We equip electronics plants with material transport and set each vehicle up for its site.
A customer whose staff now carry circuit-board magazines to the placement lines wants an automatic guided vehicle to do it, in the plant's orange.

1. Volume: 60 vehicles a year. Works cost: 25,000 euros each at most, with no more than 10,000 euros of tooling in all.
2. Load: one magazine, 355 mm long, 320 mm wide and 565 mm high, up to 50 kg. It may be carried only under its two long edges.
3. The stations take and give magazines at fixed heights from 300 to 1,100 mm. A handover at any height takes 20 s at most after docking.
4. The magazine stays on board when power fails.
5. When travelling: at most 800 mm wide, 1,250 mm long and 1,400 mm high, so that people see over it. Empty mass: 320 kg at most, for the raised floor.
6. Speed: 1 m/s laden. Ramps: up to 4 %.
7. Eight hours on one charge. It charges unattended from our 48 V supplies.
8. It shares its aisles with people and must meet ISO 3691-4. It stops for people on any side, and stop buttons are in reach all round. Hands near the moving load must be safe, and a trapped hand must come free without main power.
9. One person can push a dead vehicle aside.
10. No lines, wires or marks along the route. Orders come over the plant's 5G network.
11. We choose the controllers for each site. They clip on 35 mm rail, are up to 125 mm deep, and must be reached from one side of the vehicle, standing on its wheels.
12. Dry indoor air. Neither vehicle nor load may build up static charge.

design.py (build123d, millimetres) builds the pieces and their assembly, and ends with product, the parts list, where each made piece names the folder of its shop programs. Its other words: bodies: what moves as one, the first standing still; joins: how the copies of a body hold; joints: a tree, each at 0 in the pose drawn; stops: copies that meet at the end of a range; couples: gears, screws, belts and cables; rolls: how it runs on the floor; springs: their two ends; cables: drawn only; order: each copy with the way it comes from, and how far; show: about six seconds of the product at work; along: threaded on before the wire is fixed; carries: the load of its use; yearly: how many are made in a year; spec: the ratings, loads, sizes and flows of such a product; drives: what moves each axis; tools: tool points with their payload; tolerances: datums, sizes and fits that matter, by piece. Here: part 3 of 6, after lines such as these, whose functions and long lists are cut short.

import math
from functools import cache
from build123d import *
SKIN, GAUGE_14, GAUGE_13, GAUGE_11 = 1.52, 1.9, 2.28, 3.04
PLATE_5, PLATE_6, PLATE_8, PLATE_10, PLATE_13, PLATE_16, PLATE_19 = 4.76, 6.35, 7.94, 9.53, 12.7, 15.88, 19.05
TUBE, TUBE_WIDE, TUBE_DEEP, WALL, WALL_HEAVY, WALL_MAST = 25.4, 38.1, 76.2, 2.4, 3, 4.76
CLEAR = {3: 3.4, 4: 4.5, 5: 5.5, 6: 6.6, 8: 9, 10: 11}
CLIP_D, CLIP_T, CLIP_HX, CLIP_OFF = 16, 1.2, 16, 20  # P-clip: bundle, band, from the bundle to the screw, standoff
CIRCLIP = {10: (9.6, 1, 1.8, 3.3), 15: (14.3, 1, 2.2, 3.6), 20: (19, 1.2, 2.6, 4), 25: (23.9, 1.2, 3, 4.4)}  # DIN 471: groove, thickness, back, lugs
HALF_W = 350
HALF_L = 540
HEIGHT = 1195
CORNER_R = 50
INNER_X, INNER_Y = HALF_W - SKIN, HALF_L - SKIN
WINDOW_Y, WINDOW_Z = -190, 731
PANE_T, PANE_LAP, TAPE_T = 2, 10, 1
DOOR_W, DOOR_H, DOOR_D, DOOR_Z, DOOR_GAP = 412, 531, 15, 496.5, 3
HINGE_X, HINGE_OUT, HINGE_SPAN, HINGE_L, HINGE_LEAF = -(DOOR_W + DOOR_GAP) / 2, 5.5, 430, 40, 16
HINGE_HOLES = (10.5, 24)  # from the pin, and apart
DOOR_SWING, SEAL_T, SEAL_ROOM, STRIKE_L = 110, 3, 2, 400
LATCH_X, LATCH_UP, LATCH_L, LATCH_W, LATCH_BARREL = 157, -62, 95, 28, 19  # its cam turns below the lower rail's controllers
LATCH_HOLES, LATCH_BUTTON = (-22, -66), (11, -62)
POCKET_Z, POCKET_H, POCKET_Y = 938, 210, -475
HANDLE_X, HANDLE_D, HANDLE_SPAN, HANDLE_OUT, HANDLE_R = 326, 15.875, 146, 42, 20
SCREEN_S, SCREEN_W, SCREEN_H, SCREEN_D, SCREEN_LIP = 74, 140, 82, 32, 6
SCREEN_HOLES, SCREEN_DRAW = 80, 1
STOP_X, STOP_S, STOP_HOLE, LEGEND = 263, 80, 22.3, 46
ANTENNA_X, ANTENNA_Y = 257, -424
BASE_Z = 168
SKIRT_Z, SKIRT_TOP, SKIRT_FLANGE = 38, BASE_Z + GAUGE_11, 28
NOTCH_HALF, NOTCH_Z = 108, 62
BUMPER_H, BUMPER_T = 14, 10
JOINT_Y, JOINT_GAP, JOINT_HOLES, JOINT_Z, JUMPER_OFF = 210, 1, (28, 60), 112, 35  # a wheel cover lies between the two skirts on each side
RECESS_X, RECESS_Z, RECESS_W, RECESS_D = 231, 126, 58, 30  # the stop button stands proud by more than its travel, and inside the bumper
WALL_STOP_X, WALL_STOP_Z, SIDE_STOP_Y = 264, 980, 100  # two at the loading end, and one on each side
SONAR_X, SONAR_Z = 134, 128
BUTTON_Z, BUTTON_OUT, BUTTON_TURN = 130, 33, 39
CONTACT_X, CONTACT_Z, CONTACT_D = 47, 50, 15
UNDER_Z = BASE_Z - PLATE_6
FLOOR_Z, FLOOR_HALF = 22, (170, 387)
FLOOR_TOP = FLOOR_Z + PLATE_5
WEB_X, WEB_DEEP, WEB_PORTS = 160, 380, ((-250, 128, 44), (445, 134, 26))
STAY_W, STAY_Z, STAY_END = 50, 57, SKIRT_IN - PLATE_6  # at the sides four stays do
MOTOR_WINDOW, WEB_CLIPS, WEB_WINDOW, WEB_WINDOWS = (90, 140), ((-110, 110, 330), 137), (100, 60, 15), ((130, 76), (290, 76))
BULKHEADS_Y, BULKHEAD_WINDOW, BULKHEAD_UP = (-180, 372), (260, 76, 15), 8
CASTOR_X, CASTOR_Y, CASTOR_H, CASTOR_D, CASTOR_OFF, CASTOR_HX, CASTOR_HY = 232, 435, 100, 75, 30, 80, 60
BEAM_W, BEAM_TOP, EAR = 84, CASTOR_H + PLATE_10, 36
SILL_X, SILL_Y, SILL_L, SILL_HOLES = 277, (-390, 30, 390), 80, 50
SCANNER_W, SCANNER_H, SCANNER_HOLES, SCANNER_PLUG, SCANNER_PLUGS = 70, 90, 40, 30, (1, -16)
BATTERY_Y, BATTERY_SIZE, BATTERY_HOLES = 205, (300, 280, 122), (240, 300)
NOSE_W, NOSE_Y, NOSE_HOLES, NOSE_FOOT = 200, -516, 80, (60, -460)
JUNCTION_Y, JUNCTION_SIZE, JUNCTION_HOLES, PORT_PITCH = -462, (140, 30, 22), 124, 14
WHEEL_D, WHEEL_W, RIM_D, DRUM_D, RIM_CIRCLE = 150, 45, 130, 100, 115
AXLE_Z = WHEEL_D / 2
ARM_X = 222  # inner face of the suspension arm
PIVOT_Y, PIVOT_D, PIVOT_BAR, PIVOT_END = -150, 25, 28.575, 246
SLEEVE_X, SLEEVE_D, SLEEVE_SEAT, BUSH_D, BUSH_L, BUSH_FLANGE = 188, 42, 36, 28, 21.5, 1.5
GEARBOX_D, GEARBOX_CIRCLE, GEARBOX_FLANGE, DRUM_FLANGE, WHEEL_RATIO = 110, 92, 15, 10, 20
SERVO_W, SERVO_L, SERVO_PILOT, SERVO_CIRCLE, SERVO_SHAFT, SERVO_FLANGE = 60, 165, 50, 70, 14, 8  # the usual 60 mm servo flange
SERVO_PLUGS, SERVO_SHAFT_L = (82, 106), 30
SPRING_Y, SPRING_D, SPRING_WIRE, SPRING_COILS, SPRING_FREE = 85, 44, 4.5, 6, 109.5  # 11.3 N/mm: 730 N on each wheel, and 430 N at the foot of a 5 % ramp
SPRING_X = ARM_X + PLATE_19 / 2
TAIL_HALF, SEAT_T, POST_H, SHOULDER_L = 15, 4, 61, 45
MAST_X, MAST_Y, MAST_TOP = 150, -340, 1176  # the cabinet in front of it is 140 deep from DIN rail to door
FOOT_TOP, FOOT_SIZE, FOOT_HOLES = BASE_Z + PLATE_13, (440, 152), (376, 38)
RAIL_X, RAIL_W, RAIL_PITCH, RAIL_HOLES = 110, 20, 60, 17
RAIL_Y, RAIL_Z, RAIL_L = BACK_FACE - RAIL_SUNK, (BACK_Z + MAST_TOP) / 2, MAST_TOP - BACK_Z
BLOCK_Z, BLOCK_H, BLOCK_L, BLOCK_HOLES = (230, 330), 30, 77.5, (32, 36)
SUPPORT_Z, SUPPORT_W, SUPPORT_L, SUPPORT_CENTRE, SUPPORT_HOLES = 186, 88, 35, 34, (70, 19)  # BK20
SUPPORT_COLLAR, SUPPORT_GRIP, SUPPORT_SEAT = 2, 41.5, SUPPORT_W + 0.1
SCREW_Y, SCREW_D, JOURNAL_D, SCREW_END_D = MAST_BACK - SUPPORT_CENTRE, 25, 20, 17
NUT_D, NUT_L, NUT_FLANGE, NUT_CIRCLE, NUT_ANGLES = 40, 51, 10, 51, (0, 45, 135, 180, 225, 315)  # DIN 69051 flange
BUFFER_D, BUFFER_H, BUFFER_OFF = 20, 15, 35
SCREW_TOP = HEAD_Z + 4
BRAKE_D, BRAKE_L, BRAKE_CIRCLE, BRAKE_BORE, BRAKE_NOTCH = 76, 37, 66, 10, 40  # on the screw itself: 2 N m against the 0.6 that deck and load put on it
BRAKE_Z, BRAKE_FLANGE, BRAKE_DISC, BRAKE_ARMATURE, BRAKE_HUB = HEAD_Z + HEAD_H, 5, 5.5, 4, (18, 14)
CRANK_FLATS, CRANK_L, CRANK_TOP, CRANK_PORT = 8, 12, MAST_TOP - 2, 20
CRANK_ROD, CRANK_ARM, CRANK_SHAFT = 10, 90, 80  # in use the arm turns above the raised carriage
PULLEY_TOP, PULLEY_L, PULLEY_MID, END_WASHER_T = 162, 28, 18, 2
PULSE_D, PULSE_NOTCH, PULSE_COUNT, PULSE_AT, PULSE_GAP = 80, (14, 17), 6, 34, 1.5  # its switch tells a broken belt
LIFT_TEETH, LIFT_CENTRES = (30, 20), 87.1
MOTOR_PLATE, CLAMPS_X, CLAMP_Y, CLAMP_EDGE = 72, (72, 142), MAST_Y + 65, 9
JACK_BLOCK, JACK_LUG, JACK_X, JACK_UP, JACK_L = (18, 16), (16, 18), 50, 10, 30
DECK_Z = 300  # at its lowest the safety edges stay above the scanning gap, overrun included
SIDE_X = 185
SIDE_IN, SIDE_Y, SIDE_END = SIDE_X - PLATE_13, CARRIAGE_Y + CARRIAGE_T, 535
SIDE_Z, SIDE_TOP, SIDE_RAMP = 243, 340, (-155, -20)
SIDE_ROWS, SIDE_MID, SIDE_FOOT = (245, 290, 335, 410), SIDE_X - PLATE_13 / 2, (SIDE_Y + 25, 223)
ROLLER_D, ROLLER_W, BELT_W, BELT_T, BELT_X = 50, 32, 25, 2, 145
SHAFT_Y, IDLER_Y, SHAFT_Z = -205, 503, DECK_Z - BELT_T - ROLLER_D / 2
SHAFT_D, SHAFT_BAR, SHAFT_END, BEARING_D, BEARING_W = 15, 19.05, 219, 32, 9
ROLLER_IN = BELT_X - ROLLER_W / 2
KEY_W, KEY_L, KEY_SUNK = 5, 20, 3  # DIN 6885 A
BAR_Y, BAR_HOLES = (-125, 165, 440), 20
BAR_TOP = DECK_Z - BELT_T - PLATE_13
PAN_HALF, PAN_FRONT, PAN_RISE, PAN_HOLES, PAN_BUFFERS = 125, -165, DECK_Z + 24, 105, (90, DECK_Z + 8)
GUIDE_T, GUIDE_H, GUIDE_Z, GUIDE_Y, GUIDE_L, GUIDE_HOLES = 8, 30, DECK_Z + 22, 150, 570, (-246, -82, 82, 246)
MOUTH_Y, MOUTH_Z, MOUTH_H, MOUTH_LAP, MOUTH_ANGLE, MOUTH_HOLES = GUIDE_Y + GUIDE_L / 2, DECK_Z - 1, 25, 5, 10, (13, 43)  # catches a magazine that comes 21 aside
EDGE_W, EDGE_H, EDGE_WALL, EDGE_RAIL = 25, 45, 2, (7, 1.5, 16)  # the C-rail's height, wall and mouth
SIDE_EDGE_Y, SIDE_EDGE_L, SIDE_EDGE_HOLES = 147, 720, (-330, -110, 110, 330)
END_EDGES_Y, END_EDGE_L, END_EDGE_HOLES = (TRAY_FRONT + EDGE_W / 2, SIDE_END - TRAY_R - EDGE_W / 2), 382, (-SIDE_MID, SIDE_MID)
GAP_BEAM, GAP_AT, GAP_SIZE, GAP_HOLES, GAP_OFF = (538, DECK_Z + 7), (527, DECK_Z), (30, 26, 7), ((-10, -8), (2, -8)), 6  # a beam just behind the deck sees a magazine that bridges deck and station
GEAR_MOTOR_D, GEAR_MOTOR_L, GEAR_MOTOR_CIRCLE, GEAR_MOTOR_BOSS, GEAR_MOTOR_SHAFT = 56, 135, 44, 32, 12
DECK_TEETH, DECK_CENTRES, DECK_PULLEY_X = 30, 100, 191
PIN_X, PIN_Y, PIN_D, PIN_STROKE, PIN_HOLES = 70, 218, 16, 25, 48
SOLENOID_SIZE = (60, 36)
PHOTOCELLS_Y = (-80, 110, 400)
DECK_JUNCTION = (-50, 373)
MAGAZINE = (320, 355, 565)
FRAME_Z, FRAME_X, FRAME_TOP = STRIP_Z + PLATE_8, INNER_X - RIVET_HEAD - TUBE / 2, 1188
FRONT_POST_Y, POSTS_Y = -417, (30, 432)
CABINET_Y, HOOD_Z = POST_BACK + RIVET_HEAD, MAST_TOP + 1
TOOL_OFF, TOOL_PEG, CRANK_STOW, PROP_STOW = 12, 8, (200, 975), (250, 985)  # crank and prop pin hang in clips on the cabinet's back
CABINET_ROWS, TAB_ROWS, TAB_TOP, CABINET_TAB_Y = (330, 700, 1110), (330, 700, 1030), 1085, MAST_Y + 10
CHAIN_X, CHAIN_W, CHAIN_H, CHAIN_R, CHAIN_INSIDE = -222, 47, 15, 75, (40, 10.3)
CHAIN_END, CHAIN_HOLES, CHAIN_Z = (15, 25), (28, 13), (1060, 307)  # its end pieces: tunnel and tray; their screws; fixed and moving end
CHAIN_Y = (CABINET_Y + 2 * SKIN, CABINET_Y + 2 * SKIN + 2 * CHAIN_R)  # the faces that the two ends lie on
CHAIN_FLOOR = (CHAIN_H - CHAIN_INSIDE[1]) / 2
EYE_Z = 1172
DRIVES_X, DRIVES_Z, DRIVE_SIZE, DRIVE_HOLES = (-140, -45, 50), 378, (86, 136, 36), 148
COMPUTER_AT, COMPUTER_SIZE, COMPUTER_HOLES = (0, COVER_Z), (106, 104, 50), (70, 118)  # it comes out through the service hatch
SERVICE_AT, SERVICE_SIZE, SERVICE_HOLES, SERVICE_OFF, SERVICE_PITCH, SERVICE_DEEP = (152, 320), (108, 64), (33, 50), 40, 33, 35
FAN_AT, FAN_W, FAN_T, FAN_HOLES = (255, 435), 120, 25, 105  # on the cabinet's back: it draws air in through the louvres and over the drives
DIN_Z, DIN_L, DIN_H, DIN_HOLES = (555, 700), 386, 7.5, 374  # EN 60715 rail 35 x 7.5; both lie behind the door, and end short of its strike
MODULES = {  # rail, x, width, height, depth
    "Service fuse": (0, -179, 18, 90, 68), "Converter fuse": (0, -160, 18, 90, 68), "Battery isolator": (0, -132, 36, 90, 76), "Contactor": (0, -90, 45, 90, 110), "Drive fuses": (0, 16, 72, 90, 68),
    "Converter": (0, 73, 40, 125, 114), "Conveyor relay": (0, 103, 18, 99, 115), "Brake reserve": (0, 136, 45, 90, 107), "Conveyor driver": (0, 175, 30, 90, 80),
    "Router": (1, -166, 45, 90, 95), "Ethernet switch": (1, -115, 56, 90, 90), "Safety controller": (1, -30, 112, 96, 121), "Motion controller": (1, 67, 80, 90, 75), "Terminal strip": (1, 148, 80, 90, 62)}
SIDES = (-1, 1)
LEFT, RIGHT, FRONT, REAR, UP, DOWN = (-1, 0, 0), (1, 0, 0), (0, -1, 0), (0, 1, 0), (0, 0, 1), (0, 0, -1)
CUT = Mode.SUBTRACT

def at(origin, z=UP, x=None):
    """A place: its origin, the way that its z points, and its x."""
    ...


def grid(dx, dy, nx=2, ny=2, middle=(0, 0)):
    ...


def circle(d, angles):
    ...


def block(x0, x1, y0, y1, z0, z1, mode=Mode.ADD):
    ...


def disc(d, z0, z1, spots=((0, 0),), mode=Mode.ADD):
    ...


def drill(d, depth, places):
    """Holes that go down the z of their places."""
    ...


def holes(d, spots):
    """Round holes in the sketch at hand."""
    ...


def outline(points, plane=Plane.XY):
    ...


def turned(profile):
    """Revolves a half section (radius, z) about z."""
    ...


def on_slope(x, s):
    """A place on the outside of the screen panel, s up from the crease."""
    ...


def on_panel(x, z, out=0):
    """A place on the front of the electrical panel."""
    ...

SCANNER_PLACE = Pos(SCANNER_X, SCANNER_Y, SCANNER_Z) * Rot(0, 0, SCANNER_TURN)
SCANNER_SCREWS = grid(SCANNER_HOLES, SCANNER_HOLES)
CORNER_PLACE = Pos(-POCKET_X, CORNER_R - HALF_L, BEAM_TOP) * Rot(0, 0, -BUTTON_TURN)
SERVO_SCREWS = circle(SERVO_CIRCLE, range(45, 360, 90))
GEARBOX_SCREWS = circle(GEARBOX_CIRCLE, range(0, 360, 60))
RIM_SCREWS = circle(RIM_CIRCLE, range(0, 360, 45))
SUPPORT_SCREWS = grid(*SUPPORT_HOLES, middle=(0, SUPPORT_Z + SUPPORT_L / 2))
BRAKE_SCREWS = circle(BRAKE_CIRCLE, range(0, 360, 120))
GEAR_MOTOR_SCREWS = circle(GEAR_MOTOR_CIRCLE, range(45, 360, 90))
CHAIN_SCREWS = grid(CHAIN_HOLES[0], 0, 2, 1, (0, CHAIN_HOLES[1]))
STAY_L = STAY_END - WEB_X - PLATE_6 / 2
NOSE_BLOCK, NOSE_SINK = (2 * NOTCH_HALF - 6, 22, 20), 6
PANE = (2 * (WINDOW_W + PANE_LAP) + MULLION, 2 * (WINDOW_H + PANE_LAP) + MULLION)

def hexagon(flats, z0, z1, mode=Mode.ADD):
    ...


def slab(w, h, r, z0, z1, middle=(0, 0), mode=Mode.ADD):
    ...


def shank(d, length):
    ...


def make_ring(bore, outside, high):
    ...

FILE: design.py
STANDOFFS = {3: (5.5, 6, 6), 4: (7, 8, 8), 5: (8, 8, 7)}  # flats, stud, thread depth


@cache
def make_standoff(d, length):
    flats, stud, deep = STANDOFFS[d]
    with BuildPart() as post:
        hexagon(flats, 0, length)
        disc(d, -stud, 0)
        drill(d, deep, [(0, 0, length)])
    return post.part


@cache
def make_circlip(d):
    groove, t, back, lug = CIRCLIP[d]
    with BuildPart() as ring:
        with BuildSketch():
            with Locations((0, 0.2 * back)):
                Circle(groove / 2 + 0.8 * back)
            Rectangle(3 * lug, groove, align=(Align.CENTER, Align.MAX))
            Circle(groove / 2 + lug, mode=Mode.INTERSECT)
            Circle(groove / 2, mode=CUT)
            Rectangle(0.9 * lug, groove, align=(Align.CENTER, Align.MAX), mode=CUT)
            holes(lug / 2.2, grid(2 * lug, 0, 2, 1, (0, -math.sqrt((groove / 2 + lug / 2) ** 2 - lug ** 2))))
        extrude(amount=t)
    return ring.part


@cache
def make_key():
    with BuildPart() as key:
        with BuildSketch():
            SlotOverall(KEY_L, KEY_W)
        extrude(amount=KEY_W)
    return key.part


@cache
def make_buffer():
    with BuildPart() as buffer:
        turned([*shank(6, 10), (3, 0), (BUFFER_D / 2, 0), (BUFFER_D / 2, BUFFER_H - 2), (BUFFER_D / 2 - 2, BUFFER_H), (0, BUFFER_H)])
    return buffer.part


@cache
def make_grommet(hole, t):
    r = hole / 2
    with BuildPart() as grommet:
        turned([(r - 2.5, 2), (r + 2, 2), (r + 2, 0), (r, 0), (r, -t), (r + 0.6, -t), (r - 0.5, -t - 4), (r - 2.5, -t - 4)])
    return grommet.part


@cache
def make_crank_plug():
    r = CRANK_PORT / 2
    with BuildPart() as plug:
        turned([(0, 1.5), (r + 2, 1.5), (r + 2, 0), (r, 0), (r, -SKIN), (r + 0.6, -SKIN), (r - 0.5, -SKIN - 4), (r - 2, -SKIN - 4), (r - 2, 0), (0, 0)])
    return plug.part


@cache
def make_hand_crank():
    with BuildPart() as crank:
        with BuildLine(Plane.XZ) as path:
            FilletPolyline((0, 0), (0, CRANK_SHAFT), (CRANK_ARM, CRANK_SHAFT), (CRANK_ARM, 2 * CRANK_SHAFT), radius=15)
        with BuildSketch():
            Circle(CRANK_ROD / 2)
        sweep(path=path.wire())
        disc(13, 0, 20)
        disc(20, CRANK_SHAFT + 18, 2 * CRANK_SHAFT + 5, [(CRANK_ARM, 0)])
        hexagon(CRANK_FLATS + 0.2, 0, CRANK_L, CUT)
    return crank.part


@cache
def make_tool_clip(d):
    """Its peg snaps into the sheet, and its jaws hold a round bar along y."""
    r, peg = d / 2, TOOL_PEG / 2
    with BuildPart() as clip:
        turned([(0, 0), (peg, 0), (peg, -SKIN), (peg + 0.5, -SKIN), (peg - 0.5, -SKIN - 4), (0, -SKIN - 4)])
        block(-r - 2, r + 2, -6, 6, 0, TOOL_OFF + 0.8 * r)
        with Locations(at((0, 0, TOOL_OFF), REAR)):
            Cylinder(r, 14, mode=CUT)
        block(0.7 - r, r - 0.7, -7, 7, TOOL_OFF, TOOL_OFF + r, CUT)  # leaves a lip on each jaw
    return clip.part


@cache
def make_glazing_tape():
    with BuildPart() as tape:
        slab(*PANE, 8, 0, TAPE_T)
        slab(PANE[0] - 18, PANE[1] - 18, 1, 0, TAPE_T, mode=CUT)
    return tape.part


@cache
def make_door_seal():
    with BuildPart() as seal:
        slab(10, STRIKE_L, 1, 0, SEAL_T)
    return seal.part


@cache
def make_edge_strip(w, h, r, t):
    with BuildPart() as strip:
        slab(w + 8, h + 8, r + 4, -t / 2 - 1.5, t / 2 + 1.5)
        slab(w + 10, h + 10, r + 5, -t / 2, t / 2, mode=CUT)
        slab(w, h, r, -t / 2, t / 2)
        slab(w - 3, h - 3, r - 1.5, -t / 2 - 2, t / 2 + 2, mode=CUT)
    return strip.part


CLIP_W = 10  # width of the band
CLIP_BEND = 1  # inner radius of the upper leg's bend
CLIP_HOLE = 4.4  # screw hole
CLIP_END = 21  # from the cable's axis to the legs' end


@cache
def make_cable_clip():
    r, b = CLIP_D / 2 + CLIP_T / 2, CLIP_BEND + CLIP_T / 2  # to the middle of the band: the loop, the upper leg's bend
    zl, zu = r + CLIP_T / 2, 1.5 * CLIP_T + 0.2
    fall = math.asin((zl - zu - b) / (r + b))
    xb = (r + b) * math.cos(fall)
    deg = math.degrees(fall)
    with BuildPart() as band:
        with BuildLine(Plane.XZ) as path:
            Line((CLIP_END, CLIP_T / 2), (0, CLIP_T / 2))
            CenterArc((0, zl), r, -90, -270 - deg)
            CenterArc((xb, zu + b), b, 180 - deg, 90 + deg)
            Line((xb, zu), (CLIP_END, zu))
        with BuildSketch(Plane(origin=(CLIP_END, 0, CLIP_T / 2), x_dir=(0, 1, 0), z_dir=(-1, 0, 0))):
            Rectangle(CLIP_W, CLIP_T)
        sweep(path=path.line)
        with Locations((CLIP_HX, 0)):
            Cylinder(CLIP_HOLE / 2, 10, mode=Mode.SUBTRACT)
        fillet(band.edges().filter_by(Axis.Z).group_by(Axis.X)[-1], 0.4 * CLIP_W)  # the legs' rounded ends
    return band.part


LUG_T, LUG_L, LUG_D, LUG_BARREL = 1, 26.5, 6.7, 13.5


@cache
def make_cable_lug():
    with BuildPart() as lug:
        slab(12, 22, 5.9, 0, LUG_T, (0, 5))
        with Locations(at((0, LUG_L - LUG_BARREL / 2, LUG_D / 2), REAR)):
            Cylinder(LUG_D / 2 - 0.1, LUG_BARREL)
        disc(6.4, 0, LUG_T, mode=CUT)
    return lug.part


# ---------------------------------------------------------------- Bought bearings, guides and drives

@cache
def make_bush():
    with BuildPart() as bush:
        turned([(PIVOT_D / 2, BUSH_FLANGE), (17.5, BUSH_FLANGE), (17.5, 0), (BUSH_D / 2, 0), (BUSH_D / 2, BUSH_FLANGE - BUSH_L), (PIVOT_D / 2, BUSH_FLANGE - BUSH_L)])
    return bush.part


def race(bore, outside):
    return bore + 0.32 * (outside - bore)


@cache
def make_inner_ring(bore, outside, wide):
    return make_ring(bore, race(bore, outside), wide)


@cache
def make_outer_ring(bore, outside, wide, flange=0):
    with BuildPart() as ring:
        disc(outside, 0, wide)
        if flange:
            disc(outside + 4, wide - flange, wide)
        disc(race(bore, outside) + 0.2, 0, wide, mode=CUT)
    return ring.part


CASTOR_W = 32  # tread width
CASTOR_PL = 100  # plate length
CASTOR_PW = 85  # plate width
CASTOR_PT = 3.5  # plate thickness
CASTOR_HOLE = 9  # bolt hole
CASTOR_HUB = 38  # hub length, between the fork's legs
CASTOR_AXLE = 10  # axle bolt
CASTOR_T = 3.5  # fork sheet thickness
CASTOR_RACE = 62  # diameter of the swivel bearing
CASTOR_RH = 10  # height of the swivel bearing


@cache
def make_castor_plate():
    with BuildPart() as plate:
        with Locations((0, 0, -CASTOR_PT / 2)):
            Box(CASTOR_PL, CASTOR_PW, CASTOR_PT)
        fillet(plate.edges().filter_by(Axis.Z), 2.5 * CASTOR_PT)
        with GridLocations(CASTOR_HX, CASTOR_HY, 2, 2):
            Hole(CASTOR_HOLE / 2)
        with Locations((0, 0, -CASTOR_PT)):  # upper ball race
            Cone(0.36 * CASTOR_RACE, 0.46 * CASTOR_RACE, 0.45 * CASTOR_RH, rotation=(180, 0, 0), align=(Align.CENTER, Align.CENTER, Align.MIN))
        floor = CASTOR_PT + CASTOR_RH + CASTOR_T
        with Locations((0, 0, -floor / 2 - 0.2)):  # king pin, riveted under the fork
            Cylinder(CASTOR_AXLE / 2 + 1, floor + 0.4 - CASTOR_PT)
        with Locations((0, 0, -floor - 0.2)):
            Cone(0.8 * CASTOR_AXLE + 1, 0.6 * CASTOR_AXLE, 0.3 * CASTOR_AXLE, rotation=(180, 0, 0), align=(Align.CENTER, Align.CENTER, Align.MIN))
        Cylinder(0.8 * CASTOR_AXLE, CASTOR_PT, mode=Mode.SUBTRACT)  # the pin's head lies sunk in the plate
    return plate.part


@cache
def make_castor_fork():
    top, axle = -CASTOR_PT - CASTOR_RH, CASTOR_D / 2 - CASTOR_H
    with BuildPart() as fork:
        with BuildSketch(Plane.YZ):  # bent sheet: a crown and two legs
            with Locations((0, top - CASTOR_H)):
                RectangleRounded(CASTOR_HUB + 2 * CASTOR_T, 2 * CASTOR_H, 2.5 * CASTOR_T)
                RectangleRounded(CASTOR_HUB, 2 * CASTOR_H - 2 * CASTOR_T, 1.5 * CASTOR_T, mode=Mode.SUBTRACT)
        extrude(amount=2 * CASTOR_D, both=True)
        with BuildSketch(Plane.XZ):  # outline from the side
            with Locations((-CASTOR_OFF, axle)):
                Circle(1.3 * CASTOR_AXLE)
            with Locations((0, top - CASTOR_RH / 2)):
                Rectangle(CASTOR_RACE, CASTOR_RH)
            make_hull()
        extrude(amount=CASTOR_D, both=True, mode=Mode.INTERSECT)
        with Locations((0, 0, top)):  # lower ball race
            Cone(CASTOR_RACE / 2, 0.46 * CASTOR_RACE, 0.5 * CASTOR_RH, align=(Align.CENTER, Align.CENTER, Align.MIN))
        with Locations((0, 0, top)):
            Cylinder(CASTOR_AXLE / 2 + 1.1, 3 * CASTOR_RH, mode=Mode.SUBTRACT)
        with Locations(Location((-CASTOR_OFF, 0, axle), (90, 0, 0))):
            Cylinder(CASTOR_AXLE / 2, CASTOR_HUB + 2 * CASTOR_T + 1.6 * CASTOR_AXLE)
        for side in (-1, 1):  # bolt head and nut
            with BuildSketch(Plane((-CASTOR_OFF, side * (CASTOR_HUB / 2 + CASTOR_T), axle), (1, 0, 0), (0, side, 0))):
                RegularPolygon(0.8 * CASTOR_AXLE, 6, major_radius=False)
            extrude(amount=0.65 * CASTOR_AXLE)
    return fork.part

@cache
def make_castor_wheel():
    with BuildPart() as wheel:
        with Locations(Location((-CASTOR_OFF, 0, CASTOR_D / 2 - CASTOR_H), (90, 0, 0))):
            Cylinder(CASTOR_D / 2, CASTOR_W)
        fillet(wheel.edges().filter_by(GeomType.CIRCLE), 0.16 * CASTOR_W)
        for side in (-1, 1):
            with Locations(Location((-CASTOR_OFF, side * CASTOR_W / 2, CASTOR_D / 2 - CASTOR_H), (90, 0, 0))):
                Cylinder(0.38 * CASTOR_D, 0.06 * CASTOR_W, mode=Mode.SUBTRACT)  # the rim lies in from the tread
                Cylinder(0.33 * CASTOR_D, 0.6 * CASTOR_W, mode=Mode.SUBTRACT)
        with Locations(Location((-CASTOR_OFF, 0, CASTOR_D / 2 - CASTOR_H), (90, 0, 0))):
            Cylinder(0.9 * CASTOR_AXLE + 2, CASTOR_HUB - 0.4)
            Cylinder(CASTOR_AXLE / 2 + 0.1, 2 * CASTOR_HUB, mode=Mode.SUBTRACT)
    return wheel.part


@cache
def make_servo():
    with BuildPart() as motor:
        slab(SERVO_W, SERVO_W, 4, -SERVO_L, 0)
        for z in (-95, -135):  # joints of stator, brake and encoder housings
            slab(SERVO_W + 2, SERVO_W + 2, 4, z - 1, z, mode=CUT)
            slab(SERVO_W - 2, SERVO_W - 2, 4, z - 1, z)
        for x, y in SERVO_SCREWS:
            slab(18, 18, 4, -SERVO_L, -SERVO_FLANGE, (x * 1.14, y * 1.14), CUT)
        disc(CLEAR[5], -SERVO_FLANGE, 0, SERVO_SCREWS, CUT)
        disc(SERVO_PILOT - 0.03, 0, 3)
        disc(SERVO_SHAFT + 0.2, -140, 3, mode=CUT)
        disc(34.4, -85.2, -14.8, mode=CUT)
        for z in SERVO_PLUGS:
            block(-14, 14, SERVO_W / 2 - 2, SERVO_W / 2 + 15, -z - 8, -z + 8)
    return motor.part


def keyed_end(d, z0, z1, key=KEY_W):
    """A shaft end with its key fitted."""
    disc(d, z0, z1)
    block(0, d / 2 + 0.4 * key, -key / 2, key / 2, z1 - 21, z1 - 2)


def keyed_bore(d, z0, z1, key=KEY_W):
    disc(d + 0.02, z0, z1, mode=CUT)
    block(0, d / 2 + 0.46 * key, -key / 2, key / 2, z0, z1, CUT)


@cache
def make_servo_rotor():
    with BuildPart() as rotor:
        keyed_end(SERVO_SHAFT, -139, SERVO_SHAFT_L)
        disc(34, -85, -15)
        drill(5, 12, [(0, 0, SERVO_SHAFT_L)])
    return rotor.part


GEARBOX_Z = PLATE_19 + GEARBOX_FLANGE + 1  # where the output drum begins, from the motor's face
RIM_Z = GEARBOX_Z + DRUM_FLANGE


@cache
def make_gearbox_housing():
    z = PLATE_19
    with BuildPart() as housing:
        turned([(15.1, z - 6), (SERVO_PILOT / 2 - 0.015, z - 6), (SERVO_PILOT / 2 - 0.015, z), (GEARBOX_D / 2, z), (GEARBOX_D / 2, z + GEARBOX_FLANGE), (36, z + GEARBOX_FLANGE),
                (36, z + 24), (42, z + 24), (42, z + 44), (15.1, z + 44)])
        drill(6, 13, [at((x, y, z), DOWN) for x, y in GEARBOX_SCREWS])
    return housing.part


@cache
def make_gearbox_input():
    with BuildPart() as sun:
        disc(30, 6, PLATE_19 + 44)
        disc(14, PLATE_19 + 44, PLATE_19 + 60)
        keyed_bore(SERVO_SHAFT, 6, 30)
    return sun.part


@cache
def make_gearbox_output():
    z, end = PLATE_19, RIM_Z + WHEEL_W
    with BuildPart() as drum:
        turned([(36.1, GEARBOX_Z), (63, GEARBOX_Z), (63, RIM_Z), (DRUM_D / 2 - 0.02, RIM_Z), (DRUM_D / 2 - 0.02, end - 2), (DRUM_D / 2 - 2, end), (0, end), (0, z + 60.2),
                (7.1, z + 60.2), (7.1, z + 44.2), (42.1, z + 44.2), (42.1, z + 23.8), (36.1, z + 23.8)])
        disc(5, GEARBOX_Z, RIM_Z, RIM_SCREWS, CUT)
    return drum.part


RIM_SINK = 9


@cache
def make_wheel_rim():
    with BuildPart() as rim:
        add(make_ring(DRUM_D, RIM_D, WHEEL_W))
        disc(CLEAR[5], 0, WHEEL_W, RIM_SCREWS, CUT)
        disc(10, WHEEL_W - RIM_SINK, WHEEL_W, RIM_SCREWS, CUT)
    return rim.part


@cache
def make_tyre():
    with BuildPart() as tyre:
        add(make_ring(RIM_D, WHEEL_D, WHEEL_W))
        fillet([e for e in tyre.edges().filter_by(GeomType.CIRCLE) if e.radius > WHEEL_D / 2 - 1], 5)
    return tyre.part


def rail_section(play):
    half = [(10 + play, -play), (10 + play, 7.9), (7.3 + play, 10.2), (7.3 + play, 11.9), (10 + play, 14), (10 + play, 16.6 + play), (9.1, 17.5 + play)]
    return outline(half + [(-x, z) for x, z in half[::-1]], Plane.XZ)


@cache
def make_rail():
    with BuildPart() as rail:
        extrude(rail_section(0), amount=RAIL_L / 2, both=True)
        disc(6, 0, 17.5, grid(0, RAIL_PITCH, 1, RAIL_HOLES), CUT)
        disc(9.5, 9, 17.5, grid(0, RAIL_PITCH, 1, RAIL_HOLES), CUT)
    return rail.part


@cache
def make_rail_block():
    with BuildPart() as carriage:
        block(-22, 22, -25.25, 25.25, 4.6, BLOCK_H)
        block(-21.3, 21.3, -BLOCK_L / 2, BLOCK_L / 2, 4.6, BLOCK_H - 1.3)  # end caps with wipers
        extrude(rail_section(0.15), amount=BLOCK_L, both=True, mode=CUT)
        drill(5, 6, [(x, y, BLOCK_H) for x, y in grid(*BLOCK_HOLES)])
    return carriage.part


SCREW_Z = SUPPORT_Z + SUPPORT_L + SUPPORT_COLLAR
SCREW_L, SCREW_TAIL, SCREW_FOOT = SCREW_TOP - SCREW_Z, SCREW_Z - PULLEY_TOP - GAUGE_11, SCREW_Z - PULLEY_TOP + PULLEY_L - 0.5
BRAKE_SEAT = BRAKE_Z + BRAKE_FLANGE  # the shoulder that the brake's hub stands on


@cache
def make_ball_screw():
    j, g, top = JOURNAL_D / 2, CIRCLIP[JOURNAL_D][0] / 2, SCREW_L + 12
    b, k, seat = BRAKE_BORE / 2, CIRCLIP[BRAKE_BORE][0] / 2, BRAKE_SEAT - SCREW_Z
    hub, crank = seat + BRAKE_HUB[1], CRANK_TOP - SCREW_Z
    with BuildPart() as screw:
        turned([(0, -SCREW_TAIL), (j, -SCREW_TAIL), (j, 0), (SCREW_D / 2, 0), (SCREW_D / 2, SCREW_L), (j, SCREW_L), (j, top), (g, top), (g, top + 1.3), (j, top + 1.3), (j, top + 3.5),
                (b + 2, top + 3.5), (b + 2, seat), (b, seat), (b, hub), (k, hub), (k, hub + 1.1), (b, hub + 1.1), (b, crank - CRANK_L), (0, crank - CRANK_L)])
        hexagon(CRANK_FLATS, crank - CRANK_L, crank)
        disc(SCREW_END_D, -SCREW_FOOT, -SCREW_TAIL)
        block(0, SCREW_END_D / 2 + 1.4, -KEY_W / 2, KEY_W / 2, 3 - SCREW_FOOT, -SCREW_TAIL - 0.5)  # both keys come fitted
        block(0, b + 1.2, -1.5, 1.5, seat + 1, hub - 1)
        drill(6, 15, [at((0, 0, -SCREW_FOOT), DOWN)])
    return screw.part


@cache
def make_ball_nut():
    with BuildPart() as nut:
        disc(62, -NUT_FLANGE, 0)
        block(-31, 31, -24, 24, -NUT_FLANGE, 0, Mode.INTERSECT)
        disc(NUT_D, 0, NUT_L - NUT_FLANGE)
        disc(SCREW_D, -NUT_FLANGE, NUT_L, mode=CUT)
        disc(CLEAR[6], -NUT_FLANGE, 0, circle(NUT_CIRCLE, NUT_ANGLES), CUT)
    return nut.part


@cache
def make_support_housing():
    screws = lambda y: [at((x, y, z - SUPPORT_Z), FRONT) for x, z in SUPPORT_SCREWS]
    with BuildPart() as housing:
        block(-SUPPORT_W / 2, SUPPORT_W / 2, SUPPORT_CENTRE - 50, SUPPORT_CENTRE, 0, SUPPORT_L)
        block(-26, 26, SUPPORT_CENTRE - 60, SUPPORT_CENTRE, 0, SUPPORT_L)
        disc(28.2, 0, SUPPORT_L, mode=CUT)
        disc(40.2, 3.4, SUPPORT_L - 3.4, mode=CUT)
        drill(CLEAR[8], 50, screws(SUPPORT_CENTRE - 50))
        drill(14, 50 - SUPPORT_GRIP, screws(SUPPORT_CENTRE - 50))
    return housing.part


@cache
def make_support_rings():
    low, high = -SUPPORT_COLLAR, SUPPORT_L + SUPPORT_COLLAR
    with BuildPart() as rings:
        turned([(JOURNAL_D / 2, low), (14, low), (14, 3.5), (20, 3.5), (20, SUPPORT_L - 3.5), (14, SUPPORT_L - 3.5), (14, high), (JOURNAL_D / 2, high)])
    return rings.part


BRAKE_COIL = BRAKE_FLANGE + BRAKE_DISC + BRAKE_ARMATURE + 0.15  # over the air gap


@cache
def make_brake_body():
    """Flange, sleeves, armature and coil; drawn without current, braked."""
    with BuildPart() as body:
        disc(BRAKE_D, 0, BRAKE_FLANGE)
        disc(7, 0, BRAKE_COIL + 1, BRAKE_SCREWS)
        disc(BRAKE_D - 1, BRAKE_FLANGE + BRAKE_DISC, BRAKE_FLANGE + BRAKE_DISC + BRAKE_ARMATURE)
        disc(BRAKE_D, BRAKE_COIL, BRAKE_L)
        disc(BRAKE_HUB[0] + 1, 0, BRAKE_L, mode=CUT)
        disc(4.3, 0, BRAKE_L, BRAKE_SCREWS, CUT)
    return body.part


@cache
def make_brake_rotor():
    with BuildPart() as rotor:
        disc(BRAKE_CIRCLE - 9, 0, BRAKE_DISC)
        disc(BRAKE_HUB[0], 0, BRAKE_HUB[1])
        keyed_bore(BRAKE_BORE, 0, BRAKE_HUB[1], 3)
    return rotor.part


@cache
def make_chain_end():
    tunnel, open_end = CHAIN_END
    wide, high = CHAIN_INSIDE
    with BuildPart() as end:
        block(-CHAIN_W / 2, CHAIN_W / 2, -tunnel, open_end, 0, CHAIN_H)
        block(-wide / 2, wide / 2, -tunnel, open_end, CHAIN_FLOOR, CHAIN_FLOOR + high, CUT)
        block(-wide / 2, wide / 2, 0, open_end, CHAIN_FLOOR, CHAIN_H, CUT)
        disc(CLEAR[4], 0, CHAIN_FLOOR, CHAIN_SCREWS, CUT)
    return end.part


def tip_radius(teeth):
    return teeth * 5 / (2 * math.pi) - 0.572  # HTD 5M


PULLEYS = {"Screw pulley": (LIFT_TEETH[0], SCREW_END_D, 35, KEY_W), "Lift motor pulley": (LIFT_TEETH[1], SERVO_SHAFT, 27, KEY_W),
           "Shaft pulley": (DECK_TEETH, SHAFT_D, 35, KEY_W), "Gear motor pulley": (DECK_TEETH, GEAR_MOTOR_SHAFT, 35, 4)}  # teeth, bore, hub, key


@cache
def make_timing_pulley(teeth, bore, hub, key):
    tip = tip_radius(teeth)
    with BuildPart() as pulley:
        with BuildSketch(Plane.XY.offset(9.5)):
            Circle(tip)
            with PolarLocations(tip - 0.6, teeth):
                Circle(1.55, mode=CUT)
        extrude(amount=17)
        disc(hub, 0, 8)
        disc(2 * tip + 5, 8, 9.5)
        disc(2 * tip + 5, PULLEY_L - 1.5, PULLEY_L)
        keyed_bore(bore, 0, PULLEY_L, key)
        drill(5, hub / 2, [at((0, hub / 2, 4), REAR)])
    return pulley.part


@cache
def make_belt(r1, r2, centres, t, wide, vee=None):
    """An endless belt on two wheels along x, with a V-guide (foot, tip, height) or without."""
    def loop(grow):
        lean = math.asin((r1 - r2) / centres)
        spot = lambda x, r, s: (x + (r + grow) * math.sin(lean), s * (r + grow) * math.cos(lean))
        with BuildSketch() as face:
            with BuildLine():
                Line(spot(0, r1, 1), spot(centres, r2, 1))
                ThreePointArc(spot(centres, r2, 1), (centres + r2 + grow, 0), spot(centres, r2, -1))
                Line(spot(centres, r2, -1), spot(0, r1, -1))
                ThreePointArc(spot(0, r1, -1), (-r1 - grow, 0), spot(0, r1, 1))
            make_face()
        return face.sketch
    with BuildPart() as belt:
        extrude(loop(t), amount=wide / 2, both=True)
        extrude(loop(0), amount=wide / 2, both=True, mode=CUT)
        if vee:
            foot, tip, high = vee
            section = outline([(r1, -foot / 2), (r1, foot / 2), (r1 - high, tip / 2), (r1 - high, -tip / 2)], Plane.YZ)
            sweep(section, path=loop(0).wire())
    return belt.part


@cache
def make_gear_motor():
    with BuildPart() as motor:
        turned([(GEAR_MOTOR_SHAFT / 2 + 0.1, 4), (GEAR_MOTOR_BOSS / 2, 4), (GEAR_MOTOR_BOSS / 2, 0), (GEAR_MOTOR_D / 2, 0), (GEAR_MOTOR_D / 2, -60), (26, -60), (26, -GEAR_MOTOR_L), (0, -GEAR_MOTOR_L),
                (0, -20), (GEAR_MOTOR_SHAFT / 2 + 0.1, -20)])
        block(-8, 8, -32, -20, -GEAR_MOTOR_L + 4, -GEAR_MOTOR_L + 20)
        drill(5, 10, [(x, y, 0) for x, y in GEAR_MOTOR_SCREWS])
    return motor.part


@cache
def make_gear_motor_shaft():
    with BuildPart() as shaft:
        keyed_end(GEAR_MOTOR_SHAFT, -19.9, 45, 4)
    return shaft.part


SOLENOID_H, PIN_TOP = 44, DECK_Z + 23 - BAR_TOP
PIN_FOOT = PIN_TOP - 54


@cache
def make_stop_solenoid():
    with BuildPart() as body:
        slab(*SOLENOID_SIZE, 4, -SOLENOID_H, 0)
        disc(PIN_D + 10, 0, 10)
        disc(PIN_D + 0.2, PIN_FOOT, 10, mode=CUT)
        disc(PIN_D + 4.2, PIN_FOOT - PIN_STROKE, PIN_FOOT + 4, mode=CUT)
        drill(4, 9, [(s * PIN_HOLES / 2, 0, 0) for s in SIDES])
    return body.part


@cache
def make_stop_pin():
    with BuildPart() as pin:
        turned([(0, PIN_FOOT), (PIN_D / 2 + 2, PIN_FOOT), (PIN_D / 2 + 2, PIN_FOOT + 4), (PIN_D / 2, PIN_FOOT + 4), (PIN_D / 2, PIN_TOP - 2), (PIN_D / 2 - 2, PIN_TOP), (0, PIN_TOP)])
    return pin.part


@cache
def make_magazine():
    w, length, h = MAGAZINE
    with BuildPart() as rack:
        slab(w, length, 6, 0, 14)
        slab(w, length, 6, h - 12, h)
        slab(110, 34, 16, h - 12, h, mode=CUT)
        for x, y in grid(w - 20, length - 20):
            block(x - 8, x + 8, y - 8, y + 8, 14, h - 12)
    return rack.part


@cache
def make_magazine_wall():
    _, length, h = MAGAZINE
    with BuildPart() as wall:
        block(-5, 5, 20 - length / 2, length / 2 - 20, 14, h - 12)
        with Locations(*[(5, 0, 44 + 20 * k) for k in range(25)]):
            Box(7, length, 5, mode=CUT)
    return wall.part


# ---------------------------------------------------------------- Bought electrics and fittings

@cache
def make_battery():
    w, length, h = BATTERY_SIZE
    with BuildPart() as pack:
        slab(w, length, 8, 0, h)
        slab(w - 30, length + 40, 4, 0, 4)
        disc(CLEAR[5], 0, 4, grid(*BATTERY_HOLES), CUT)
        block(-45, 45, -length / 2 - 14, -length / 2, 76, 112)  # plugs for power, charge, CAN and the power button
        for x, _ in grid(w - 110, 0, 2, 1):  # two sunk handles, with 28 under their bars for the fingers
            slab(76, 120, 10, h - 44, h, (x, 0), CUT)
            with Locations(at((x, 0, h - 8.5), REAR)):
                Cylinder(7.5, 122)
    return pack.part


@cache
def make_scanner():
    """Its beam leaves 65 above its foot, in the middle of the gap: 7.5 over the lights and screw heads, and 7.5 under the body."""
    with BuildPart() as scanner:
        slab(SCANNER_W, SCANNER_W, 15, 0, 50)
        turned([(0, 50), (27, 50), (31, 81), (32, 81), (32, SCANNER_H - 2), (30, SCANNER_H), (0, SCANNER_H)])
        with Locations(*[at((x, SCANNER_W / 2, SCANNER_PLUG), REAR) for x in SCANNER_PLUGS]):
            Cylinder(7.5, 15)  # M12 plugs for supply and safety outputs, and for Ethernet
        drill(5, 9, [at((x, y, 0), DOWN) for x, y in SCANNER_SCREWS])
    return scanner.part


PORTS = [PORT_PITCH * (k - 3.5) for k in range(8)]


@cache
def make_junction_box():
    length, w, h = JUNCTION_SIZE
    with BuildPart() as box:
        slab(length, w, 4, 0, h)
        with Locations(*[at((x, -w / 2, h / 2), FRONT) for x in PORTS], *[at((s * length / 2, 0, h / 2), (s, 0, 0)) for s in SIDES]):
            Cylinder(5.5, 12)
        disc(CLEAR[4], 0, h, grid(JUNCTION_HOLES, 0, 2, 1), CUT)
    return box.part


BARREL_L = 26


@cache
def make_barrel_device(head, high, edge):
    """A sensor or button with an M18 x 1 barrel."""
    with BuildPart() as device:
        turned([(0, -BARREL_L), (9, -BARREL_L), (9, 0), (head / 2, 0), (head / 2, high - edge), (head / 2 - edge, high), (0.32 * head, high), (0.32 * head, high - 0.4), (0, high - 0.4)])
    return device.part


@cache
def make_antenna():
    with BuildPart() as antenna:
        turned([(0, -14), (9, -14), (9, 0), (26, 0), (26, 2), (24, 3.5), (13, 3.5), (13, 34), (11, 37), (4, 38), (3, 42), (0, 42)])
    return antenna.part


LIMIT_L = 40


@cache
def make_limit_switch():
    with BuildPart() as switch:
        disc(12, -LIMIT_L, 0)
    return switch.part


@cache
def make_height_sensor():
    with BuildPart() as sensor:
        slab(22, 30, 3, 0, 14)
        disc(CLEAR[3], 0, 14, grid(0, 18, 1, 2), CUT)
        disc(9, 14, 15)
    return sensor.part


@cache
def make_gap_sensor(side):
    w, h, t = GAP_SIZE
    with BuildPart() as sensor:
        slab(w, h, 2, -t / 2, t / 2)
        disc(CLEAR[3], -t / 2, t / 2, GAP_HOLES, CUT)
        disc(4, 0, -side * (t / 2 + 0.5), [(GAP_BEAM[0] - GAP_AT[0], GAP_BEAM[1] - GAP_AT[1])])  # lens
    return sensor.part


@cache
def make_docking_camera():
    w, h, d = NOSE_BLOCK
    with BuildPart() as camera:
        slab(w, h, 3, 0, d)
        disc(15, d, d + 2, grid(CONTACT_X, 0, 3, 1))
        disc(CLEAR[5], 0, d, grid(2 * NOSE_HOLES, 0, 2, 1), CUT)
        disc(10, d - NOSE_SINK, d, grid(2 * NOSE_HOLES, 0, 2, 1), CUT)
    return camera.part


def bumper_section(plane):
    with BuildSketch(plane) as section:
        Rectangle(BUMPER_T, BUMPER_H, align=(Align.MIN, Align.CENTER))
        fillet(section.vertices().group_by(Axis.X)[-1], 4)
    return section.sketch


@cache
def make_corner_bumper():
    with BuildPart() as bumper:
        with BuildLine() as path:
            FilletPolyline((NOTCH_HALF, -HALF_L), (HALF_W, -HALF_L), (HALF_W, -JOINT_Y - JOINT_GAP), radius=CORNER_R)
        sweep(bumper_section(Plane((NOTCH_HALF, -HALF_L, 0), FRONT, LEFT)), path=path.wire())
    return bumper.part


@cache
def make_straight_edge(length):
    with BuildPart() as bumper:
        extrude(bumper_section(Plane((0, 0, 0), FRONT, LEFT)), amount=length / 2, both=True)
    return bumper.part


@cache
def make_edge_rail(length, screws):
    high, wall, mouth = EDGE_RAIL
    half = [(EDGE_W / 2, 0), (EDGE_W / 2, high), (mouth / 2, high), (mouth / 2, high - wall), (EDGE_W / 2 - wall, high - wall), (EDGE_W / 2 - wall, wall)]
    with BuildPart() as rail:
        extrude(outline(half + [(-y, z) for y, z in half[::-1]], Plane.YZ), amount=length / 2, both=True)
        disc(CLEAR[4], 0, wall, [(x, 0) for x in screws], CUT)
    return rail.part


@cache
def make_crush_edge(length):
    """A hollow rubber profile with its switch in the tip, and two barbed feet for the C-rail; without its end caps"""
    (high, wall, mouth), r = EDGE_RAIL, EDGE_W / 2
    foot = [(5, high), (5, wall + 0.5), (mouth / 2 - 1, wall + 0.5), (mouth / 2 + 2, high - wall - 1), (mouth / 2 + 2, high - wall), (mouth / 2, high - wall), (mouth / 2, high)]
    with BuildPart() as edge:
        with BuildSketch(Plane.YZ) as section:
            with Locations((0, high)):
                Rectangle(EDGE_W, EDGE_H - high, align=(Align.CENTER, Align.MIN))
            fillet(section.vertices().group_by(Axis.Y)[-1], r - 2)
            offset(amount=-EDGE_WALL, mode=CUT)
            with Locations((0, EDGE_H - EDGE_WALL - 1)):
                SlotOverall(9, 4)
            for s in SIDES:
                Polygon(*[(s * y, z) for y, z in foot[::s]], align=None)
        extrude(amount=length / 2, both=True)
    return edge.part


@cache
def make_panel_device(high, mouth, sunk):
    """A switch, sounder or socket for a 22 mm hole."""
    with BuildPart() as device:
        turned([(0, -SERVICE_DEEP), (9.5, -SERVICE_DEEP), (9.5, -13), (11, -13), (11, 0), (14.5, 0), (14.5, high - 1), (13.5, high), (mouth / 2, high), (mouth / 2, high - sunk), (0, high - sunk)])
    return device.part


@cache
def make_release_knob():
    with BuildPart() as knob:
        disc(19.8, 2, 12)
        slab(6, 26, 2.5, 12, 26)
    return knob.part


@cache
def make_stop_body():
    with BuildPart() as body:
        turned([(0, -13), (11, -13), (11, 0), (14.75, 0), (14.75, 10), (13.75, 11), (9.2, 11), (9.2, 2), (0, 2)])
    return body.part


@cache
def make_stop_head():
    with BuildPart() as head:
        turned([(0, 7), (9, 7), (9, 20), (20, 20), (20, 39), (0, 39)])
        fillet(head.edges().group_by(Axis.Z)[-1], 9.5)
    return head.part


@cache
def make_stop_contacts():
    with BuildPart() as contacts:
        slab(29.5, 29.5, 2, -19, -13)
        for s in SIDES:
            block(-19, 19, s * 0.15, s * 9.85, -47, -19)
    return contacts.part


@cache
def make_legend_plate():
    with BuildPart() as plate:
        slab(LEGEND, LEGEND, 3, 0, 1)
        disc(STOP_HOLE, 0, 1, mode=CUT)
    return plate.part


GLASS = (SCREEN_W - 22, SCREEN_H - 20)


@cache
def make_screen():
    with BuildPart() as screen:
        slab(SCREEN_W, SCREEN_H, 4, 0, 4)
        slab(SCREEN_W - 2 * SCREEN_LIP, SCREEN_H - 2 * SCREEN_LIP, 2, -SCREEN_D, 0)
        slab(*GLASS, 1, 2.5, 4, mode=CUT)
        drill(4, 8, [at((s * SCREEN_HOLES / 2, 0, -SCREEN_D), DOWN) for s in SIDES])
    return screen.part


@cache
def make_screen_glass():
    with BuildPart() as glass:
        slab(*GLASS, 1, 2.5, 3.6)
    return glass.part


@cache
def make_hinge_leaf(side):
    """The pin runs along y; the leaves' backs meet when the door stands open."""
    high, knuckle = 4.5, 10
    back = high * math.tan(math.radians(DOOR_SWING / 2))
    leaf = [(side * x, z) for x, z in ((1.8, -HINGE_OUT), (HINGE_LEAF, -HINGE_OUT), (HINGE_LEAF, high - 1), (HINGE_LEAF - 1, high), (back, high), (0, 0))]
    with BuildPart() as hinge:
        extrude(outline(leaf, Plane.XZ), amount=HINGE_L / 2, both=True)
        pin = lambda d, length, mode=Mode.ADD: Cylinder(d / 2, length, rotation=(90, 0, 0), mode=mode)
        if side < 0:
            pin(knuckle, HINGE_L)
            pin(knuckle + 0.4, HINGE_L / 2 + 0.2, CUT)
            pin(4, HINGE_L)
        else:
            pin(knuckle + 0.4, HINGE_L, CUT)
            pin(knuckle, HINGE_L / 2)
            extrude(outline([(0, -3), (7, -3), (7, 2), (0, 0)], Plane.XZ), amount=HINGE_L / 4, both=True)
            pin(4.1, HINGE_L, CUT)
        drill(4, 7.5, [at((side * HINGE_HOLES[0], s * HINGE_HOLES[1] / 2, -HINGE_OUT), DOWN) for s in SIDES])
    return hinge.part


CAM_Z = -DOOR_D - SEAL_ROOM - SKIN


@cache
def make_latch_body():
    with BuildPart() as body:
        slab(LATCH_W, LATCH_L, 11, 0, 6, (0, 15 - LATCH_L / 2))
        disc(LATCH_BARREL, CAM_Z + 0.1, 0)
        disc(10.2, CAM_Z, 6, mode=CUT)
        drill(4, 5.3, [at((0, v, 0), DOWN) for v in LATCH_HOLES])
    return body.part


@cache
def make_latch_handle():
    with BuildPart() as handle:
        slab(18, LATCH_L - 10, 8, 6.1, 11, (0, 15 - LATCH_L / 2))
        fillet(handle.edges().group_by(Axis.Z)[-1], 2)
        disc(LATCH_BUTTON[0], 10, 12, [(0, LATCH_BUTTON[1])])
        disc(10, CAM_Z, 6.1)
        block(-3, 3, -3, 3, CAM_Z - 2.9, CAM_Z)
        drill(4, 10, [at((0, 0, CAM_Z - 2.9), DOWN)])
    return handle.part


@cache
def make_latch_cam():
    with BuildPart() as cam:
        slab(57, 18, 8, CAM_Z - 3, CAM_Z, (19.5, 0))
        for s in SIDES:  # ramps that draw the door onto its seal
            extrude(outline([(2 * s, CAM_Z), (9 * s, CAM_Z - 2.2), (9 * s, CAM_Z)], Plane.YZ.offset(20)), amount=30, dir=RIGHT, mode=CUT)
        block(-3.02, 3.02, -3.02, 3.02, CAM_Z - 3, CAM_Z, CUT)
    return cam.part


@cache
def make_servo_drive():
    w, h, d = DRIVE_SIZE
    with BuildPart() as drive:
        slab(w, DRIVE_HOLES + 12, 3, 0, 3)
        slab(w, h, 2, 3, d)
        with Locations(*[(x, 0, d) for x, _ in grid(8, 0, 9, 1)]):
            Box(4, h - 50, 12, mode=CUT)
        for x, y in grid(52, h):
            block(x - 13, x + 13, y - 6, y + 6, 10, 28)
        disc(CLEAR[4], 0, 3, grid(0, DRIVE_HOLES, 1, 2), CUT)
    return drive.part


@cache
def make_computer():
    w, h, d = COMPUTER_SIZE
    with BuildPart() as computer:
        slab(w - 10, COMPUTER_HOLES[1] + 12, 3, 0, 3)
        slab(w, h, 3, 0, d)
        with Locations(*[(x, 0, d) for x, _ in grid(10, 0, 10, 1)]):
            Box(6, h, 20, mode=CUT)
        disc(CLEAR[4], 0, 3, grid(*COMPUTER_HOLES), CUT)
    return computer.part


@cache
def make_din_rail():
    half = [(0, 0), (13.5, 0), (13.5, DIN_H - 1), (17.5, DIN_H - 1), (17.5, DIN_H), (12.5, DIN_H), (12.5, 1), (0, 1)]
    with BuildPart() as rail:
        extrude(outline(half[1:-1] + [(-y, z) for y, z in half[-2:0:-1]], Plane.YZ), amount=DIN_L / 2, both=True)
        disc(CLEAR[4], 0, 1, grid(DIN_HOLES, 0, 2, 1), CUT)
    return rail.part


@cache
def make_module(name):
    _, _, w, high, d = MODULES[name]
    h = high / 2
    half = [(17.5, 0), (17.5, -1), (16.8, -1), (18.5, -4), (20, -4), (20, 0), (h, 0), (h, 0.6 * d), (h - 18, 0.6 * d), (h - 20, d)]
    with BuildPart() as module:
        extrude(outline(half + [(-y, z) for y, z in half[::-1]], Plane.YZ), amount=w / 2, both=True)
        drill(5.5, 5, [(x, y, 0.6 * d) for x, y in grid(9, 2 * h - 18, w // 10, 2)])  # terminal screws
        block(5 - w / 2, w / 2 - 5, -16, 16, d - 1.5, d, CUT)
    return module.part


@cache
def make_fan_frame():
    with BuildPart() as frame:
        slab(FAN_W, FAN_W, 6, 0, FAN_T)
        disc(115.6, 0, FAN_T, mode=CUT)
        with PolarLocations(0, 2, 45, 180):
            Box(118, 5, 3.4, align=(Align.CENTER, Align.CENTER, Align.MIN))
        disc(42, 0, 3.4)
        disc(8, 0, 18)
        disc(4.3, 0, FAN_T, grid(FAN_HOLES, FAN_HOLES), CUT)
    return frame.part


@cache
def make_fan_rotor():
    with BuildPart() as rotor:
        disc(42, 4, FAN_T - 1)
        with PolarLocations(36, 7):
            with Locations((0, 0, 14)):
                Box(38, 26, 1.5, rotation=(35, 0, 0))
        disc(8.2, 4, 18.2, mode=CUT)
    return rotor.part


@cache
def make_fan_guard():
    with BuildPart() as guard:
        with BuildSketch():
            RectangleRounded(FAN_W, FAN_W, 6)
            for d in range(114, 30, -18):
                Circle(d / 2, mode=CUT)
                Circle(d / 2 - 7)
            with PolarLocations(0, 2, 45, 180):
                Rectangle(FAN_W, 4)
            holes(CLEAR[4], grid(FAN_HOLES, FAN_HOLES))
        extrude(amount=3)
    return guard.part


# ---------------------------------------------------------------- Where the copies stand

ENDS = (Location(), Rot(0, 0, 180))  # the two ends of the base share their pieces
FLIP = Rot(180, 0, 0)
ends = lambda *places: [end * p for end in ENDS for p in places]
over = lambda frames, spots, z=0, turn=Location(): [f * Pos(x, y, z) * turn for f in frames for x, y in spots]
above = lambda spots, z: over([Location()], spots, z)
below = lambda spots, z: over([Location()], spots, z, FLIP)
facing = lambda way, spots, y: [at((x, y, z), way) for x, z in spots]
beside = lambda spots, x: [at((s * x, y, z), (s, 0, 0)) for s in SIDES for y, z in spots]
lifted = lambda frames, z, turn=Location(): [f * Pos(0, 0, z) * turn for f in frames]

AXLES = beside([(0, AXLE_Z)], ARM_X)
WHEEL_MOTORS = [AXLES[0] * Rot(0, 0, 180), AXLES[1]]
POSTS = [Pos(s * SPRING_X, SPRING_Y, AXLE_Z + TAIL_HALF) for s in SIDES]
CASTORS = [Pos(s * CASTOR_X, k * CASTOR_Y, CASTOR_H) for k in SIDES for s in SIDES]
FORKS = lifted(CASTORS, 0, Rot(0, 0, -90))
RECESSES = [*ends(at((RECESS_X, GAUGE_11 + RECESS_D - HALF_L, RECESS_Z), REAR)), *facing(FRONT, [(s * WALL_STOP_X, WALL_STOP_Z) for s in SIDES], INNER_Y - RECESS_D),
            *[at((s * (INNER_X - RECESS_D), SIDE_STOP_Y, WALL_STOP_Z), (-s, 0, 0)) for s in SIDES]]
STOPS = [on_slope(STOP_X, STOP_S) * Pos(0, 0, 1), *lifted(RECESSES, -SKIN, FLIP)]
BUTTONS = ends(CORNER_PLACE * at((0, -BUTTON_OUT, BUTTON_Z - BEAM_TOP), FRONT))
SONARS = ends(*facing(FRONT, [(s * SONAR_X, SONAR_Z) for s in SIDES], -HALF_L))
NOSES = ends(at((0, NOSE_Y, CONTACT_Z), FRONT))
JUNCTIONS = [*ends(Pos(0, JUNCTION_Y, BEAM_TOP)), at((DECK_JUNCTION[0], SIDE_Y, DECK_JUNCTION[1]), REAR, LEFT)]
SCANNERS, THIN_NUT = ends(SCANNER_PLACE), 2.7
WASHER_T = 0.8
BOARD_Z = SKIRT_TOP + WASHER_T
MAST, SPINDLE = Pos(0, MAST_Y, 0), Pos(0, SCREW_Y, 0)
LIFT_MOTOR = at((LIFT_CENTRES, SCREW_Y, BASE_Z), DOWN)
PULLEY_FOOT = PULLEY_TOP - PULLEY_L
JACK = at((JACK_X, CLAMP_Y, FOOT_TOP + JACK_UP), LEFT)
PULSE_SWITCH = at((0, SCREW_Y - PULSE_AT, PULLEY_TOP + GAUGE_11 + PULSE_GAP), DOWN)
SHAFT = at((0, SHAFT_Y, SHAFT_Z), RIGHT, UP)
IDLER = at((0, IDLER_Y, SHAFT_Z), RIGHT, UP)
GEAR_MOTOR = at((SIDE_IN - PLATE_6, SHAFT_Y, SHAFT_Z + DECK_CENTRES), RIGHT)
outward = lambda frame, x: [frame * FLIP * Pos(0, 0, x), frame * Pos(0, 0, x)]
PULLEY_AT = {"Screw pulley": at((0, SCREW_Y, PULLEY_TOP), DOWN), "Lift motor pulley": LIFT_MOTOR * Pos(0, 0, BASE_Z - PULLEY_TOP),
             "Shaft pulley": SHAFT * Pos(0, 0, DECK_PULLEY_X), "Gear motor pulley": GEAR_MOTOR * Pos(0, 0, DECK_PULLEY_X - GEAR_MOTOR.position.X)}
IDLER_BEARINGS = [f * Pos(0, 0, z) for f in outward(IDLER, ROLLER_IN) for z in (0, ROLLER_W - BEARING_W)]
PAN_TOP = BAR_TOP + GAUGE_11
PHOTOCELLS = above([(0, y) for y in PHOTOCELLS_Y], PAN_TOP)
PINS = above([(s * PIN_X, PIN_Y) for s in SIDES], BAR_TOP)
PAN_STOPS = facing(REAR, [(s * PAN_BUFFERS[0], PAN_BUFFERS[1]) for s in SIDES], PAN_FRONT)

GUIDES = [at((s * SIDE_IN, GUIDE_Y, GUIDE_Z), (-s, 0, 0)) for s in SIDES]
MOUTHS = [at((s * (SIDE_IN - GUIDE_T), MOUTH_Y, MOUTH_Z + MOUTH_H / 2), (0, 0, -s), REAR) for s in SIDES]
SIDE_EDGES = [at((s * SIDE_MID, SIDE_EDGE_Y, SIDE_Z - GAUGE_14), DOWN, REAR) for s in SIDES]
END_EDGES = [at((0, y, z - GAUGE_14), DOWN) for y, z in zip(END_EDGES_Y, (SIDE_FOOT[1], SIDE_Z))]
GAP_X = SIDE_X + GAP_OFF + GAP_SIZE[2] / 2
STAYS = [at((s * STAY_END, k * JOINT_Y, 0), (s, 0, 0), (0, s, 0)) for s in SIDES for k in SIDES]
CHAIN_ENDS = [at((CHAIN_X, y, z), REAR, LEFT) for y, z in zip(CHAIN_Y, CHAIN_Z)]
FAN_PLACE = at((FAN_AT[0], CABINET_Y + SKIN, FAN_AT[1]), REAR)
LOAD = Pos(0, PAN_FRONT + BUFFER_H + 2 + MAGAZINE[1] / 2, DECK_Z)
DOOR = at((0, -HALF_L, DOOR_Z), FRONT)
HINGES = over([DOOR], [(HINGE_X, s * HINGE_SPAN / 2) for s in SIDES], HINGE_OUT)
LATCH = DOOR * Pos(LATCH_X, LATCH_UP)
SCREEN = on_slope(0, SCREEN_S)
ANTENNAS = above([(s * ANTENNA_X, ANTENNA_Y) for s in SIDES], HEIGHT)
EYES = [at((s * (FRAME_X - TUBE / 2), POSTS_Y[0], EYE_Z), (-s, 0, 0)) for s in SIDES]
PANES = [at((s * INNER_X, WINDOW_Y, WINDOW_Z), (-s, 0, 0)) for s in SIDES]
on_panels = lambda spots, out=0: [on_panel(x, z, out) for x, z in spots]
module_at = lambda name, step=0: on_panel(MODULES[name][1] + step, DIN_Z[MODULES[name][0]], DIN_H)
SERVICE = on_panels(grid(SERVICE_PITCH, 0, 3, 1, SERVICE_AT), SERVICE_OFF + GAUGE_14)
SOCKET, KNOB, SOUNDER = SERVICE  # the socket lies furthest from the door's strike
sides = lambda x, y, z: [Pos(s * x, y, z) for s in SIDES]
STUDS = over(NOSES[:1], grid(2 * CONTACT_X, 0, 2, 1), 0, Rot(0, 180, 0))
LUG_Z = 1.6 + 5.2  # on a washer and a nut, so that the plastic block is not in the electrical joint
CLIP_POSTS = [at((-WEB_X - PLATE_6 / 2, y, WEB_CLIPS[1] - CLIP_HX), LEFT, DOWN) for y in WEB_CLIPS[0]]
CLIPS = [*lifted(CLIP_POSTS, CLIP_OFF), *[at((CLIP_HX, y, BAR_TOP - TUBE), DOWN) for y in BAR_Y[:2]]]
CABINET_SCREWS = [(s * FRAME_X, z) for s in SIDES for z in CABINET_ROWS]
HANDLE_BACKS = facing(REAR, [(s * HANDLE_X, POCKET_Z) for s in SIDES], POCKET_Y + SKIN)

AT = {
    # Chassis
    "Floor plate": [Pos(0, 0, FLOOR_Z)],
    "Web": [at((s * WEB_X, 0, 0), RIGHT) for s in SIDES],
    "Bulkhead": [at((0, y, (FLOOR_TOP + UNDER_Z) / 2), FRONT) for y in BULKHEADS_Y],
    "Pivot shaft": [at((0, PIVOT_Y, AXLE_Z), RIGHT)],
    "Castor beam": ends(Pos(0, 0, CASTOR_H)),
    "Top plate": [Pos(0, 0, UNDER_Z)],
    "Sill": [Pos(s * SILL_X, y, BASE_Z + TUBE / 2) for s in SIDES for y in SILL_Y],
    "Skirt stay": over(STAYS, [(0, STAY_Z)], -STAY_L), "Stay plate": STAYS,
    "Castor plate": CASTORS, "Castor fork": FORKS, "Castor wheel": FORKS,
    "Castor screw": over(CASTORS, grid(CASTOR_HX, CASTOR_HY), -CASTOR_PT, FLIP),
    # Drive units
    "Suspension arm": AXLES,
    "Pivot sleeve": over(AXLES, [(PIVOT_Y, 0)], SLEEVE_X - ARM_X),
    "Pivot bush": [p for f in AXLES for p in (f * Pos(PIVOT_Y, 0, SLEEVE_X - ARM_X) * FLIP, f * Pos(PIVOT_Y, 0, PLATE_19))],
